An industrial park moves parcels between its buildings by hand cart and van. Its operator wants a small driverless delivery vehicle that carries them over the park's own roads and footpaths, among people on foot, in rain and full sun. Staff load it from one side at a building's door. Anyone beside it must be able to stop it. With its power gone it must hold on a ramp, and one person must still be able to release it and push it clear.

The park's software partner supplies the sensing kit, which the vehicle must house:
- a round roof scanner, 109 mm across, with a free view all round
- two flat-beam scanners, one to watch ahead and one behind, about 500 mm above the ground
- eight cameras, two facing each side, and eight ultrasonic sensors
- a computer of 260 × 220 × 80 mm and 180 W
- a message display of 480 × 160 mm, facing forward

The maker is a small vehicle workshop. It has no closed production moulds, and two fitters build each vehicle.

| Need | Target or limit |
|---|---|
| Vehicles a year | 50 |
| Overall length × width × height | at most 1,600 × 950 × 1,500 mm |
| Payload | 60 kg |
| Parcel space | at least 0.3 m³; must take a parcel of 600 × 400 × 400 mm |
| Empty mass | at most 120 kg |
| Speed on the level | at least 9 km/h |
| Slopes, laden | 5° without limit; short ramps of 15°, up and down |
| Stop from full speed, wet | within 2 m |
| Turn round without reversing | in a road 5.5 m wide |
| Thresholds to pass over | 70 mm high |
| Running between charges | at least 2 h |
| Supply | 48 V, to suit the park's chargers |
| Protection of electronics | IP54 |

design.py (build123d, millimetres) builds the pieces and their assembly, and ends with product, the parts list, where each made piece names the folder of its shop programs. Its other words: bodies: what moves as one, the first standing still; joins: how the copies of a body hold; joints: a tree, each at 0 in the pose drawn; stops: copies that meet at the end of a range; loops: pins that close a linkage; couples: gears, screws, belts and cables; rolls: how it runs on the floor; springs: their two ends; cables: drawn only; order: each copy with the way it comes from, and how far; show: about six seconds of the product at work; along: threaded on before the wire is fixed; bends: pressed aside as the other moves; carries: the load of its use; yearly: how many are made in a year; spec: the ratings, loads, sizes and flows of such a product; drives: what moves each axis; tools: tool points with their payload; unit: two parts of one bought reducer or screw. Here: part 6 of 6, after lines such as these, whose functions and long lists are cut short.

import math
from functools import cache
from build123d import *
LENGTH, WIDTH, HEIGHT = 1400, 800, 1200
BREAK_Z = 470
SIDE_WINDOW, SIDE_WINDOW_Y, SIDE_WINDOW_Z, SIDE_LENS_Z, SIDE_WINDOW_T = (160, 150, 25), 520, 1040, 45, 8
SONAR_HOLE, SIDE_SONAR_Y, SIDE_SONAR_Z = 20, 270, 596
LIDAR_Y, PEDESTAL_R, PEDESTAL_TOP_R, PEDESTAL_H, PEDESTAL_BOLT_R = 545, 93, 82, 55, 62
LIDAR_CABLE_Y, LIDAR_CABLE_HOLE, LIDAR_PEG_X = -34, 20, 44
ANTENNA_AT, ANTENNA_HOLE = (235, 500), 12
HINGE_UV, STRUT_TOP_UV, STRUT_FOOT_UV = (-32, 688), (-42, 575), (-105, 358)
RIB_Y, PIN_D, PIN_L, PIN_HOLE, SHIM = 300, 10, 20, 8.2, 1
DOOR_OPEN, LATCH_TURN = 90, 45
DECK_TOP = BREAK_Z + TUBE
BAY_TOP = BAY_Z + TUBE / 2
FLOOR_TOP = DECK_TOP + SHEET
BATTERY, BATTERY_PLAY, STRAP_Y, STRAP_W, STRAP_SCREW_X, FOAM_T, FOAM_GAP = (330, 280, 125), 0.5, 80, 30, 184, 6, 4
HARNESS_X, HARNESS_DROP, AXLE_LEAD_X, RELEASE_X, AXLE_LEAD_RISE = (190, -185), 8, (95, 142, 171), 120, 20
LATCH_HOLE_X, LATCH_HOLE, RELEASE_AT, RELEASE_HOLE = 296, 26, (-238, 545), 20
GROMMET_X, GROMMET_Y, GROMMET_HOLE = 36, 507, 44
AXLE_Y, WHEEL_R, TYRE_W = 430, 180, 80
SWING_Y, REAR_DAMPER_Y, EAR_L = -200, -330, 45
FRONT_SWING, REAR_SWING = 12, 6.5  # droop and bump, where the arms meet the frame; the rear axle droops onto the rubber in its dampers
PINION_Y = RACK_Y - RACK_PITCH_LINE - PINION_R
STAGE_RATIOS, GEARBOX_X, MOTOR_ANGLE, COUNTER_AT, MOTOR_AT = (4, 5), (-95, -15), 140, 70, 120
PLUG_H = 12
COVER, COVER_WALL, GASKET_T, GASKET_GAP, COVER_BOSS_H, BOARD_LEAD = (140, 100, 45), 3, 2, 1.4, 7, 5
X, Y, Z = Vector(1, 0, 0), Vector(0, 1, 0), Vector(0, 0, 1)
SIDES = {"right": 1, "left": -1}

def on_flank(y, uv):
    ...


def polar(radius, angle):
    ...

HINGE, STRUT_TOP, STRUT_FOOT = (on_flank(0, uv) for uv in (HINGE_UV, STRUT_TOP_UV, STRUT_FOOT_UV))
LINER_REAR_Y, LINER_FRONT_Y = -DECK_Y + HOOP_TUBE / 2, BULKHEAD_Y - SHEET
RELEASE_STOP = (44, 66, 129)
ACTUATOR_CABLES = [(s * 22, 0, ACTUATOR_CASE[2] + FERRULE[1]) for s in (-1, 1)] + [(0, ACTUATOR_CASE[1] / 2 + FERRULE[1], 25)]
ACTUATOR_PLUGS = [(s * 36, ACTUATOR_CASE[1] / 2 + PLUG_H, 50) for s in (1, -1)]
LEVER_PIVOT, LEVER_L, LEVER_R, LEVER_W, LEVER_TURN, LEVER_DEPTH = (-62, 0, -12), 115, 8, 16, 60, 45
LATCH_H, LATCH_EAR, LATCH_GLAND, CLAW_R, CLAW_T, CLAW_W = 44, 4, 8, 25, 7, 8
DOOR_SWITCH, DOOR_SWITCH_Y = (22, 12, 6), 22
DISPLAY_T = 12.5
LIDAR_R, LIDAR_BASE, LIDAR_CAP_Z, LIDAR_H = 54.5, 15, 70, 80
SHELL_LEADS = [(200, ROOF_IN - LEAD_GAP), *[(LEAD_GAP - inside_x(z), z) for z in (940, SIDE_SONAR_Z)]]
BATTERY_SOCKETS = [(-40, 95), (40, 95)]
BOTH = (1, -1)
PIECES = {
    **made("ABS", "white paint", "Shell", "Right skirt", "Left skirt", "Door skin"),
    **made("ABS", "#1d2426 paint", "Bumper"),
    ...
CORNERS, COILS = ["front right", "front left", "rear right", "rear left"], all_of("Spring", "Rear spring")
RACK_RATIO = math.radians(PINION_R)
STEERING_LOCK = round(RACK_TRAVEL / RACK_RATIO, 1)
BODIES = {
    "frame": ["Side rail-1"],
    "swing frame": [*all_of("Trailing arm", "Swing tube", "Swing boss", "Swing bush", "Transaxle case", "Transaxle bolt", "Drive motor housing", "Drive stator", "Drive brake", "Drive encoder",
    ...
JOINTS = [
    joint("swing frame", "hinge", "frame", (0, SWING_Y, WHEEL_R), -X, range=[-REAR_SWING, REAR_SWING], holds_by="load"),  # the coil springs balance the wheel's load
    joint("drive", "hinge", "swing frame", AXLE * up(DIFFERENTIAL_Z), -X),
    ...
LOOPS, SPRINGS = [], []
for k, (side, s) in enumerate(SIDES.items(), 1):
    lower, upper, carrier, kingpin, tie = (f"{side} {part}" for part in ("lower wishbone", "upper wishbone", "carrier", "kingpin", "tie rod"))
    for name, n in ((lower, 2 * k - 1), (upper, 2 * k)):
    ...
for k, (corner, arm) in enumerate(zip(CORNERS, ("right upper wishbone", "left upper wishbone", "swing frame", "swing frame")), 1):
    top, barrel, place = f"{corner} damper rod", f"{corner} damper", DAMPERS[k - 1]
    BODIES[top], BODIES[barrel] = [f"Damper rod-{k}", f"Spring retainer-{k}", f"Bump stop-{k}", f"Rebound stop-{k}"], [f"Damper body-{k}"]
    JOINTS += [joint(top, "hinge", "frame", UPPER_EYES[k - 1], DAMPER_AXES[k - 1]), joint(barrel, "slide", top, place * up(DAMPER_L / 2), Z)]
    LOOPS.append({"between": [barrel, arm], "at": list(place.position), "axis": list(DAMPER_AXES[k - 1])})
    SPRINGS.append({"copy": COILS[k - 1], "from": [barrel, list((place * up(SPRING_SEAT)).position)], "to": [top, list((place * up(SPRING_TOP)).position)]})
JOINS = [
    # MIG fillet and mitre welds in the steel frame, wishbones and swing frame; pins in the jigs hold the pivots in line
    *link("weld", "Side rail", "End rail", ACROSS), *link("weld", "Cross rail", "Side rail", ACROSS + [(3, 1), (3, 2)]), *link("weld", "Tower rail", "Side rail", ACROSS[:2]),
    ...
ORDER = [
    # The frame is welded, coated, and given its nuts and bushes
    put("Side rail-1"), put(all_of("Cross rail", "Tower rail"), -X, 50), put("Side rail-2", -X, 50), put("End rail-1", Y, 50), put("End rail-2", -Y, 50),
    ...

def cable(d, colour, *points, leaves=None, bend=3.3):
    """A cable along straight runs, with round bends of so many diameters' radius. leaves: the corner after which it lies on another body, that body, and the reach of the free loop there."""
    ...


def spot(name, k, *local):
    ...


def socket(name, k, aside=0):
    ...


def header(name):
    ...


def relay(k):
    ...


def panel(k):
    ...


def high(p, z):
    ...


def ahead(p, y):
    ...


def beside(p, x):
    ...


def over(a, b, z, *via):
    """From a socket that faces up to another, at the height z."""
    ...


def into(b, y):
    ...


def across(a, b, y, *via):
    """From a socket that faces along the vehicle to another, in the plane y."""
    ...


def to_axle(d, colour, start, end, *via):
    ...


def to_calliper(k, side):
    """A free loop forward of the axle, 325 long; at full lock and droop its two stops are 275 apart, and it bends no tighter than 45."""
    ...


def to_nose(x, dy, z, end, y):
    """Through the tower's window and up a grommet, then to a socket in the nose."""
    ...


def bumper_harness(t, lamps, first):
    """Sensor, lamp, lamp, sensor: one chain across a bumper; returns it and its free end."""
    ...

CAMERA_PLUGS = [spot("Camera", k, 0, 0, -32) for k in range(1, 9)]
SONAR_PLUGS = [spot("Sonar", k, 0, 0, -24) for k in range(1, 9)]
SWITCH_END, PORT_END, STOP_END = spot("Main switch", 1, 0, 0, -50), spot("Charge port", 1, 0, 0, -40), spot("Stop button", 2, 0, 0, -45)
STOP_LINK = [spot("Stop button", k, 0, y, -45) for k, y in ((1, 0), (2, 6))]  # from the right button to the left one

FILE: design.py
KEY_END, RELEASE_END, ACTUATOR_END = spot("Key lock", 1, 0, 0, -40), spot("Drive brake", 1, *RELEASE_STOP), spot("Brake actuator", 1, *ACTUATOR_CABLES[2])
LEVER_ENDS = [spot("Lever base", 1, x, y, -LEVER_DEPTH) for x, y in ((-40, 16), (-40, 4), (50, 25))]
RELEASE_WAYS = [Vector(RELEASE_AT[0], RELEASE_AT[1] + y, DECK_TOP) for y in (-3.5, 3.5)]
ACTUATOR_FEED, ACTUATOR_BUS = (spot("Brake actuator", 1, *p) for p in ACTUATOR_PLUGS)
SENSOR_FEEDS = [socket("Sensor fuse box", k) for k in range(5)]
LATCH_ENDS = [Vector(LATCH_HOLE_X, y, FLOOR_TOP - LATCH_GLAND) for y in (5, -5)]
REED_END = spot("Door switch", 1, -DOOR_SWITCH[0] / 2, 0, DOOR_SWITCH[2] / 2)
BATTERY_PLUGS = [spot("Battery", 1, -BATTERY[0] / 2 - PLUG_H, y, z) for y, z in BATTERY_SOCKETS]
SCANNER_PLUGS, SCANNER_FEEDS = ([spot("Scanner", k, x, 0, -10) for k in (1, 2)] for x in (-3, 3))
FAN_LEADS = [spot("Fan", k, 0, 39, 28) for k in (1, 2)]
FRONT_CHAIN, FRONT_END = bumper_harness(1, "Head lamp", 1)
REAR_CHAIN, REAR_END = bumper_harness(-1, "Tail lamp", 3)
HARNESS_Z = BREAK_Z - HARNESS_DROP
NECK_CABLE = [on_flank(RIB_Y - 14, (HINGE_UV[0] + u, HINGE_UV[1] + v)) for u, v in ((-84, 0), polar(92, 215), polar(92, 250), (-8, -125))]

CABLES = [
    # Power
    cable(12, "orange", BATTERY_PLUGS[0], beside(BATTERY_PLUGS[0], -295), beside(SWITCH_END, -295), SWITCH_END),
    cable(8, "orange", PORT_END, beside(PORT_END, -290), (-290, socket("Fuse box", 3).Y, 444), high(socket("Fuse box", 3), 444), socket("Fuse box", 3)),
    cable(12, "orange", *over(spot("Main switch", 1, 0, 11, -40), socket("Fuse box", 0), 448)),
    cable(12, "orange", *over(socket("Fuse box", 1), socket("Contactor", 0), 456)),
    cable(12, "orange", *over(socket("Contactor", 1), socket("Drive controller", 0), 456)),
    cable(10, "orange", *over(socket("Contactor", 2), socket("Steering driver", 0), 460)),
    cable(5, "orange", *over(socket("Contactor", 4), socket("Precharge unit", 0), 436)),
    cable(8, "orange", socket("Fuse box", 2), high(socket("Fuse box", 2), 440), (-46, 250, 425), (-46, GROMMET_Y - 4, 425), (-46, GROMMET_Y - 4, 592), *into(socket("Converter 5 V", 0, 4), GROMMET_Y - 4)),
    cable(6, "orange", *across(socket("Converter 5 V", 0, -4), socket("Converter 12 V", 0, 4), 486)),
    cable(6, "orange", *across(socket("Converter 12 V", 0, -4), socket("Converter 19 V", 0), 486)),
    cable(7, "red", *across(socket("Converter 19 V", 1), socket("Computer", 0), 540)),
    cable(BOARD_LEAD, "red", *across(socket("Converter 12 V", 1, 4), header("supply"), 525, (-10, 680))),
    cable(5, "red", *across(socket("Converter 12 V", 1, -4), SENSOR_FEEDS[0], 512, (120, 690), (-30, 690), (-70, 880))),
    cable(4, "red", *across(SENSOR_FEEDS[1], socket("Positioning unit", 2), 500)), cable(4, "red", *across(SENSOR_FEEDS[2], socket("Router", 2), 500)),
    cable(4, "red", SCANNER_FEEDS[0], high(SCANNER_FEEDS[0], 405), (49.5, GROMMET_Y + 2, 405), *to_nose(49.5, 2, 405, SENSOR_FEEDS[3], 600)[2:]),
    cable(4, "red", SCANNER_FEEDS[1], high(SCANNER_FEEDS[1], 408), (135, -560, 408), (HARNESS_X[0] + 2.5, -450, HARNESS_Z), (HARNESS_X[0] + 2.5, 195, HARNESS_Z), (55, 255, 390), (34, 290, 390),
          *to_nose(34, 0, 390, SENSOR_FEEDS[4], 606)),
    cable(6, "red", *across(socket("Converter 5 V", 1), panel(0), 486)),
    # Motors, brakes and encoders
    to_axle(12, "orange", socket("Drive controller", 1), spot("Drive motor housing", 1, 54 + PLUG_H, 0, AXLE_LEAD_X[0])),
    to_axle(5, "black", relay(9), spot("Drive brake", 1, 42 + PLUG_H, 0, AXLE_LEAD_X[1]), -110),
    to_axle(5, "grey", socket("Drive controller", 3), spot("Drive encoder", 1, 24 + PLUG_H, 0, AXLE_LEAD_X[2])),
    cable(5, "orange", *over(socket("Fuse box", 4), relay(1), 428)),
    cable(5, "black", relay(4), high(relay(4), 430), (-57, 120, 430), (-62, 220, 370), (-62, 460, 370), high(ACTUATOR_FEED, 300), ACTUATOR_FEED),
    cable(7, "orange", *over(socket("Steering driver", 1), spot("Steering stator", 1, 0, 10, 180 + PLUG_H), 456, (75, PINION_Y + 10))),
    cable(5, "grey", *over(socket("Steering driver", 2), spot("Steering stator", 1, 0, -14, 180 + PLUG_H), 440, (105, PINION_Y - 14))),
    cable(5, "grey", spot("Steering encoder", 1, 0, -21 - PLUG_H, -9), (0, 230, BAY_TOP - 9), (0, 230, 300), (135, 200, 340), (135, 200, 440), high(socket("Steering driver", 3), 440), socket("Steering driver", 3)),
    # Pull cables: callipers, hand release and key
    *[to_calliper(k, side) for k, side in enumerate(SIDES, 1)],
    cable(5, "black", LEVER_ENDS[1], beside(LEVER_ENDS[1], RELEASE_AT[0]), high(RELEASE_WAYS[1], 600), high(RELEASE_WAYS[1], 400), high(ACTUATOR_END, 320), ACTUATOR_END, bend=10),
    cable(5, "black", LEVER_ENDS[0], beside(LEVER_ENDS[0], RELEASE_AT[0]), high(RELEASE_WAYS[0], 600), high(RELEASE_WAYS[0], 445), (RELEASE_AT[0], 320, 445), (-195, 230, 305), (-195, -90, 305), (RELEASE_X, -90, 305),
          (RELEASE_X, SWING_Y, 305), *[(RELEASE_X, y, WHEEL_R + AXLE_LEAD_RISE) for y in (SWING_Y, REAR_DAMPER_Y - 20)],
          ahead(RELEASE_END, REAR_DAMPER_Y - 70), RELEASE_END, leaves=(9, "swing frame", 60), bend=8),
    cable(5, "black", LATCH_ENDS[1], high(LATCH_ENDS[1], 420), (LATCH_HOLE_X, 192, 420), (-305, 192, 420), beside(KEY_END, -305), KEY_END, bend=10),
    # Stop loop
    cable(4, "yellow", *over(spot("Charge port", 1, 0, 11, -32), relay(0), 426)), cable(4, "yellow", LEVER_ENDS[2], beside(LEVER_ENDS[2], -310), *into(panel(12), LEVER_ENDS[2].Y)),
    cable(BOARD_LEAD, "yellow", relay(2), high(relay(2), 440), (-105, 210, 440), (-45, 250, 410), *to_nose(-40, 9, 410, header("relay"), 540)),
    cable(BOARD_LEAD, "yellow", socket("Contactor", 5), high(socket("Contactor", 5), 431), (-200, -50, 431), (-200, 200, 431), (-45, 260, 385), (-45, 350, 385), *to_nose(-25, -1, 385, header("contactor"), 530)),
    cable(5, "yellow", relay(3), high(relay(3), 436), (-81, 50, 436), (-75, 250, 402), (-47, AXLE_Y - 45, 402), *[(-47, GROMMET_Y + 6, z) for z in (402, 560)], (panel(10).X, GROMMET_Y + 6, 560), *into(panel(10), GROMMET_Y + 6)),
    *[cable(5, "yellow", *over(relay(k), socket(name, n), *way)) for k, name, n, *way in ((5, "Contactor", 3, 441, (-176, -62)), (6, "Precharge unit", 1, 424), (7, "Steering driver", 6, 428), (8, "Drive controller", 2, 432))],
    # CAN and the latch
    cable(5, "green", BATTERY_PLUGS[1], beside(BATTERY_PLUGS[1], -228), high(beside(BATTERY_PLUGS[1], -228), 470), high(socket("Drive controller", 5), 470), socket("Drive controller", 5)),
    cable(5, "green", *over(socket("Drive controller", 4), socket("Steering driver", 4), 432)),
    cable(BOARD_LEAD, "green", socket("Steering driver", 5), high(socket("Steering driver", 5), 425), (155, 250, 425), (50, 365, 425), *to_nose(44.5, -6, 425, header("drives"), 548)),
    cable(BOARD_LEAD, "green", ACTUATOR_BUS, high(ACTUATOR_BUS, 300), *to_nose(39, -13, 380, header("brake"), 515)[1:]),
    cable(BOARD_LEAD, "black", LATCH_ENDS[0], high(LATCH_ENDS[0], 440), (LATCH_HOLE_X, 195, 440), (60, 290, 400), (60, 345, 400), *to_nose(23.5, -3, 400, header("latch"), 556)),
    cable(2, "black", REED_END, REED_END - X * 16, REED_END - X * 16 - Y * (DOOR_SWITCH_Y - 15)),
    # Computer
    cable(10, "black", *across(panel(1), socket("Computer", 3), 572)),
    cable(BOARD_LEAD, "black", *across(panel(11), header("panel"), 500, (-268, 680), (-250, 885), (header("panel").X, 885))),
    cable(6, "blue", *across(socket("Computer", 4), socket("Router", 0), 535)),
    cable(5, "blue", *across(socket("Computer", 5), socket("Positioning unit", 0), 545)),
    cable(4, "black", *across(socket("Router", 1), socket("Positioning unit", 1), 490)),
    cable(4, "black", spot("Antenna", 1, 0, 0, -14), (*ANTENNA_AT, 1135), (0, ANTENNA_AT[1] - 10, 1135), *into(socket("Positioning unit", 1, -5), ANTENNA_AT[1] - 10)),
    cable(5, "blue", SCANNER_PLUGS[0], high(SCANNER_PLUGS[0], 418), (39, GROMMET_Y + 10, 418), *to_nose(39, 10, 418, socket("Computer", 1), 565)[2:]),
    cable(5, "blue", SCANNER_PLUGS[1], high(SCANNER_PLUGS[1], 415), (130, -560, 415), (HARNESS_X[0] - 2.3, -450, HARNESS_Z), (HARNESS_X[0] - 2.3, 190, HARNESS_Z), (50, 250, 412), (29, 290, 412), *to_nose(29, 6, 412, socket("Computer", 2), 582)),
    # Bumpers and fans
    *FRONT_CHAIN, *REAR_CHAIN,
    cable(BOARD_LEAD, "black", FRONT_END, ahead(FRONT_END, 645), (-28, 645, FRONT_END.Z), (-28, GROMMET_Y + 8, 400), *to_nose(-28, 8, 400, header("front"), 590)[2:]),
    cable(BOARD_LEAD, "black", REAR_END, ahead(REAR_END, -645), (HARNESS_X[1], -645, REAR_END.Z), (HARNESS_X[1], -645, HARNESS_Z), (HARNESS_X[1], 230, HARNESS_Z), (-40, 270, 398), *to_nose(-33, -9, 398, header("rear"), 597)),
    cable(3, "black", *over(FAN_LEADS[0], FAN_LEADS[1] + X * 2, 545, (90, 600), (-90, 600))),
    cable(BOARD_LEAD, "black", FAN_LEADS[1] - X * 2, high(FAN_LEADS[1] - X * 2, 560), (-110, 582, 600), *into(header("fans"), 582)),
    # Shell
    cable(4, "blue", *across(CAMERA_PLUGS[0] + Z * 2, CAMERA_PLUGS[1] + Z * 2, 630)), cable(4, "blue", *across(CAMERA_PLUGS[0] - Z * 2, panel(2), 612)),
    cable(4, "blue", *across(CAMERA_PLUGS[2] + Z * 2, CAMERA_PLUGS[3] + Z * 2, -630)),
    cable(4, "blue", CAMERA_PLUGS[3] - Z * 2, ahead(CAMERA_PLUGS[3] - Z * 2, -612), (-368, -612, 940), (-368, 330, 940), *[(SHELL_LEADS[1][0], y, 940) for y in (380, 465)], (-325, 465, 900), (-325, 490, 720), *into(panel(6), 490)),
    *[cable(4, "blue", a, beside(a, s * 330), beside(b + Z * 2, s * 330), b + Z * 2) for a, b, s in ((*CAMERA_PLUGS[4:6], 1), (*CAMERA_PLUGS[6:8], -1))],
    cable(4, "blue", CAMERA_PLUGS[5] - Z * 2, beside(CAMERA_PLUGS[5] - Z * 2, 310), (300, 618, 960), *into(panel(7), 618)),
    cable(4, "blue", CAMERA_PLUGS[7] - Z * 2, beside(CAMERA_PLUGS[7] - Z * 2, -300), *into(panel(5), SIDE_WINDOW_Y)),
    cable(6, "black", spot("Lidar base", 1, 0, LIDAR_CABLE_Y, -12), (0, LIDAR_Y + LIDAR_CABLE_Y, 1160), (-60, 625, 1100), (-60, 625, 900), *into(panel(3), 625)),
    cable(6, "black", *across(spot("Display", 1, 0, 0, -DISPLAY_T - 8), panel(8), 636)),
    cable(5, "yellow", STOP_END, beside(STOP_END, -295), (-295, 560, 800), *into(panel(4), 560)),
    cable(5, "yellow", STOP_LINK[0], beside(STOP_LINK[0], 295), (295, 652, STOP_LINK[0].Z), (-295, 652, STOP_LINK[1].Z), beside(STOP_LINK[1], -295), STOP_LINK[1]),
    cable(4, "black", SONAR_PLUGS[7], beside(SONAR_PLUGS[7], -358), beside(SONAR_PLUGS[6] - Y * 2, -358), SONAR_PLUGS[6] - Y * 2),
    cable(4, "black", SONAR_PLUGS[6] + Y * 2, beside(SONAR_PLUGS[6] + Y * 2, -358), (-358, 330, SIDE_SONAR_Z), *[(SHELL_LEADS[2][0], y, SIDE_SONAR_Z) for y in (385, 490)], *into(panel(13), 490)),
    cable(4, "black", panel(9), ahead(panel(9), 642), (200, 642, 1080), (200, 560, SHELL_LEADS[0][1]), (200, 395, SHELL_LEADS[0][1]), (200, 370, HINGE.Z), (200, 150, HINGE.Z), HINGE + Y * 150, HINGE + Y * 220, HINGE + Y * (RIB_Y - 14), *NECK_CABLE,
          on_flank(SIDE_SONAR_Y + 2, (-42, SIDE_SONAR_Z - BREAK_Z)), SONAR_PLUGS[4] + Y * 2, leaves=(8, "door", 35)),
]
DOOR_LINK = cable(4, "black", SONAR_PLUGS[4] - Y * 2, *[on_flank(y, (-42, SIDE_SONAR_Z - BREAK_Z)) for y in (SIDE_SONAR_Y - 2, -SIDE_SONAR_Y)], SONAR_PLUGS[5])
CABLES.append({**DOOR_LINK, "through": [["door", *row[1:]] for row in DOOR_LINK["through"]]})

product = {
    "name": "Driverless parcel vehicle",
    "yearly": 50,
    "pieces": PIECES,
    "bodies": BODIES,
    "joins": JOINS,
    "joints": JOINTS,
    "loops": LOOPS,
    "springs": SPRINGS,
    "stops": [{"joint": "door", "at": DOOR_OPEN, "between": ["Strut rod-1", "Strut tube-1"]},
              *[{"joint": f"{side} upper wishbone", "at": s * FRONT_SWING, "between": [f"Wishbone web-{2 * k}", "Tower-1"]} for k, side in enumerate(SIDES, 1) for s in BOTH],
              {"joint": "swing frame", "at": REAR_SWING, "between": ["Trailing arm-1", "Stop pad-1"]}, {"joint": "swing frame", "at": -REAR_SWING, "between": ["Rebound stop-3", "Damper body-3"]}],
    "couples": [
        {"follows": "countershaft", "drive": "drive", "ratio": -STAGE_RATIOS[0], "between": ["Countershaft-1", "Differential-1"], "unit": True},
        {"follows": "drive rotor", "drive": "countershaft", "ratio": -STAGE_RATIOS[1], "between": ["Drive rotor-1", "Countershaft-1"], "unit": True},
        # The differential lets the two wheels part from this ratio in a bend
        *[{"follows": f"rear {side} wheel", "drive": "drive", "ratio": 1, "between": [f"{side.title()} half shaft-1", "Differential-1"], "unit": True} for side in SIDES],
        {"follows": "steering rotor", "drive": "steering", "ratio": 50, "between": ["Steering rotor-1", "Steering output-1"], "unit": True},
        {"follows": "rack", "drive": "steering", "ratio": RACK_RATIO, "between": ["Rack-1", "Pinion-1"]},
    ],
    "bends": [*[[f"Bump stop-{k}", f"Damper body-{k}"] for k in range(1, 5)], ["Door seal-1", "Door skin-1"], *[[f"Rack boot-{k}", f"{name}-{k}"] for name in ("Tie rod socket", "Tie rod") for k in (1, 2)]],
    "rolls": {"along": list(Y), "wheels": [[f"{corner} wheel", f"Tyre-{k}"] for k, corner in enumerate(CORNERS, 1)], "driven_by": "rear right wheel"},  # both rear wheels drive
    "drives": [
        # 2.55 N m at 3000 rpm, three times that for short spells, through 20:1 at 90%: 10.2 km/h. Laden, at 195 kg, it climbs 6.5 degrees for good; a ramp of 15 degrees asks 96.
        # Down that ramp the weight pulls with 495 N. The metered front discs give up to 555 N; on wet paving (0.45) the front tyres take 545 and the motor's 280, so it descends at 60% of its grip.
        {"joint": "drive", "by": ["Drive stator-1", "Drive rotor-1"], "rated": 46, "peak": 137, "speed": 900, "brake": True},
        {"joint": "steering", "by": ["Steering stator-1", "Steering rotor-1"], "rated": 14, "peak": 30, "speed": 360},
        # 0.19 N m at 3000 rpm on a lead of 2 at 85%. The spring's 340 N reach the callipers as 2 x 130; lifted 6.5, for 4.1 of pad gap and the cables' stretch, it pulls with 380, and the rest of the stroke is for wear.
        {"joint": "front brake", "by": ["Brake actuator-1", "Brake slide-1"], "rated": 500, "peak": 1000, "speed": 100},
        # The seal presses the striker on the claw with 42 N, which asks 0.5 N m at a friction of 0.5.
        {"joint": "latch", "by": ["Latch case-1", "Latch bolt-1"], "rated": 1.5, "peak": 3, "speed": 120},
        {"joint": "lidar", "by": ["Lidar base-1", "Lidar rotor-1"], "rated": 0.02, "peak": 0.04, "speed": 3600},
    ],
    "tools": [{"on": "Floor-1", "at": [0, (LINER_REAR_Y + LINER_FRONT_Y) / 2, FLOOR_TOP], "payload_kg": 60}],
    "carries": [{"on": ["Floor-1"], "newtons": 590}],
    "cables": CABLES,
    "order": ORDER,
    "show": [
        {"move": {"drive": 360, "steering": STEERING_LOCK, "lidar": 720, "left upper wishbone": 8}, "seconds": 1.2},
        {"move": {"drive": 720, "steering": -STEERING_LOCK, "lidar": 1440, "left upper wishbone": 0, "right upper wishbone": 8, "swing frame": 4}, "seconds": 1.4},
        {"move": {"drive": 900, "steering": 0, "lidar": 1800, "right upper wishbone": 0, "swing frame": 0, "front brake": 6.5}, "seconds": 0.8},
        {"move": {"latch": LATCH_TURN}, "seconds": 0.4},
        {"move": {"door": DOOR_OPEN, "lidar": 2520}, "seconds": 1.3},
        {"move": {"door": 0, "lidar": 3240}, "seconds": 1.1},
        {"move": {"latch": 0, "front brake": 0}, "seconds": 0.4},
    ],
    # The size leaves out the lamps, the handle and the hatch's knobs. IP54 is that of the nose bay and the sealed units under the floor.
    "spec": {"size": [WIDTH, LENGTH, HEIGHT + PEDESTAL_H + LIDAR_H], "grams": 120000, "volts": 48, "ip": 54},
}
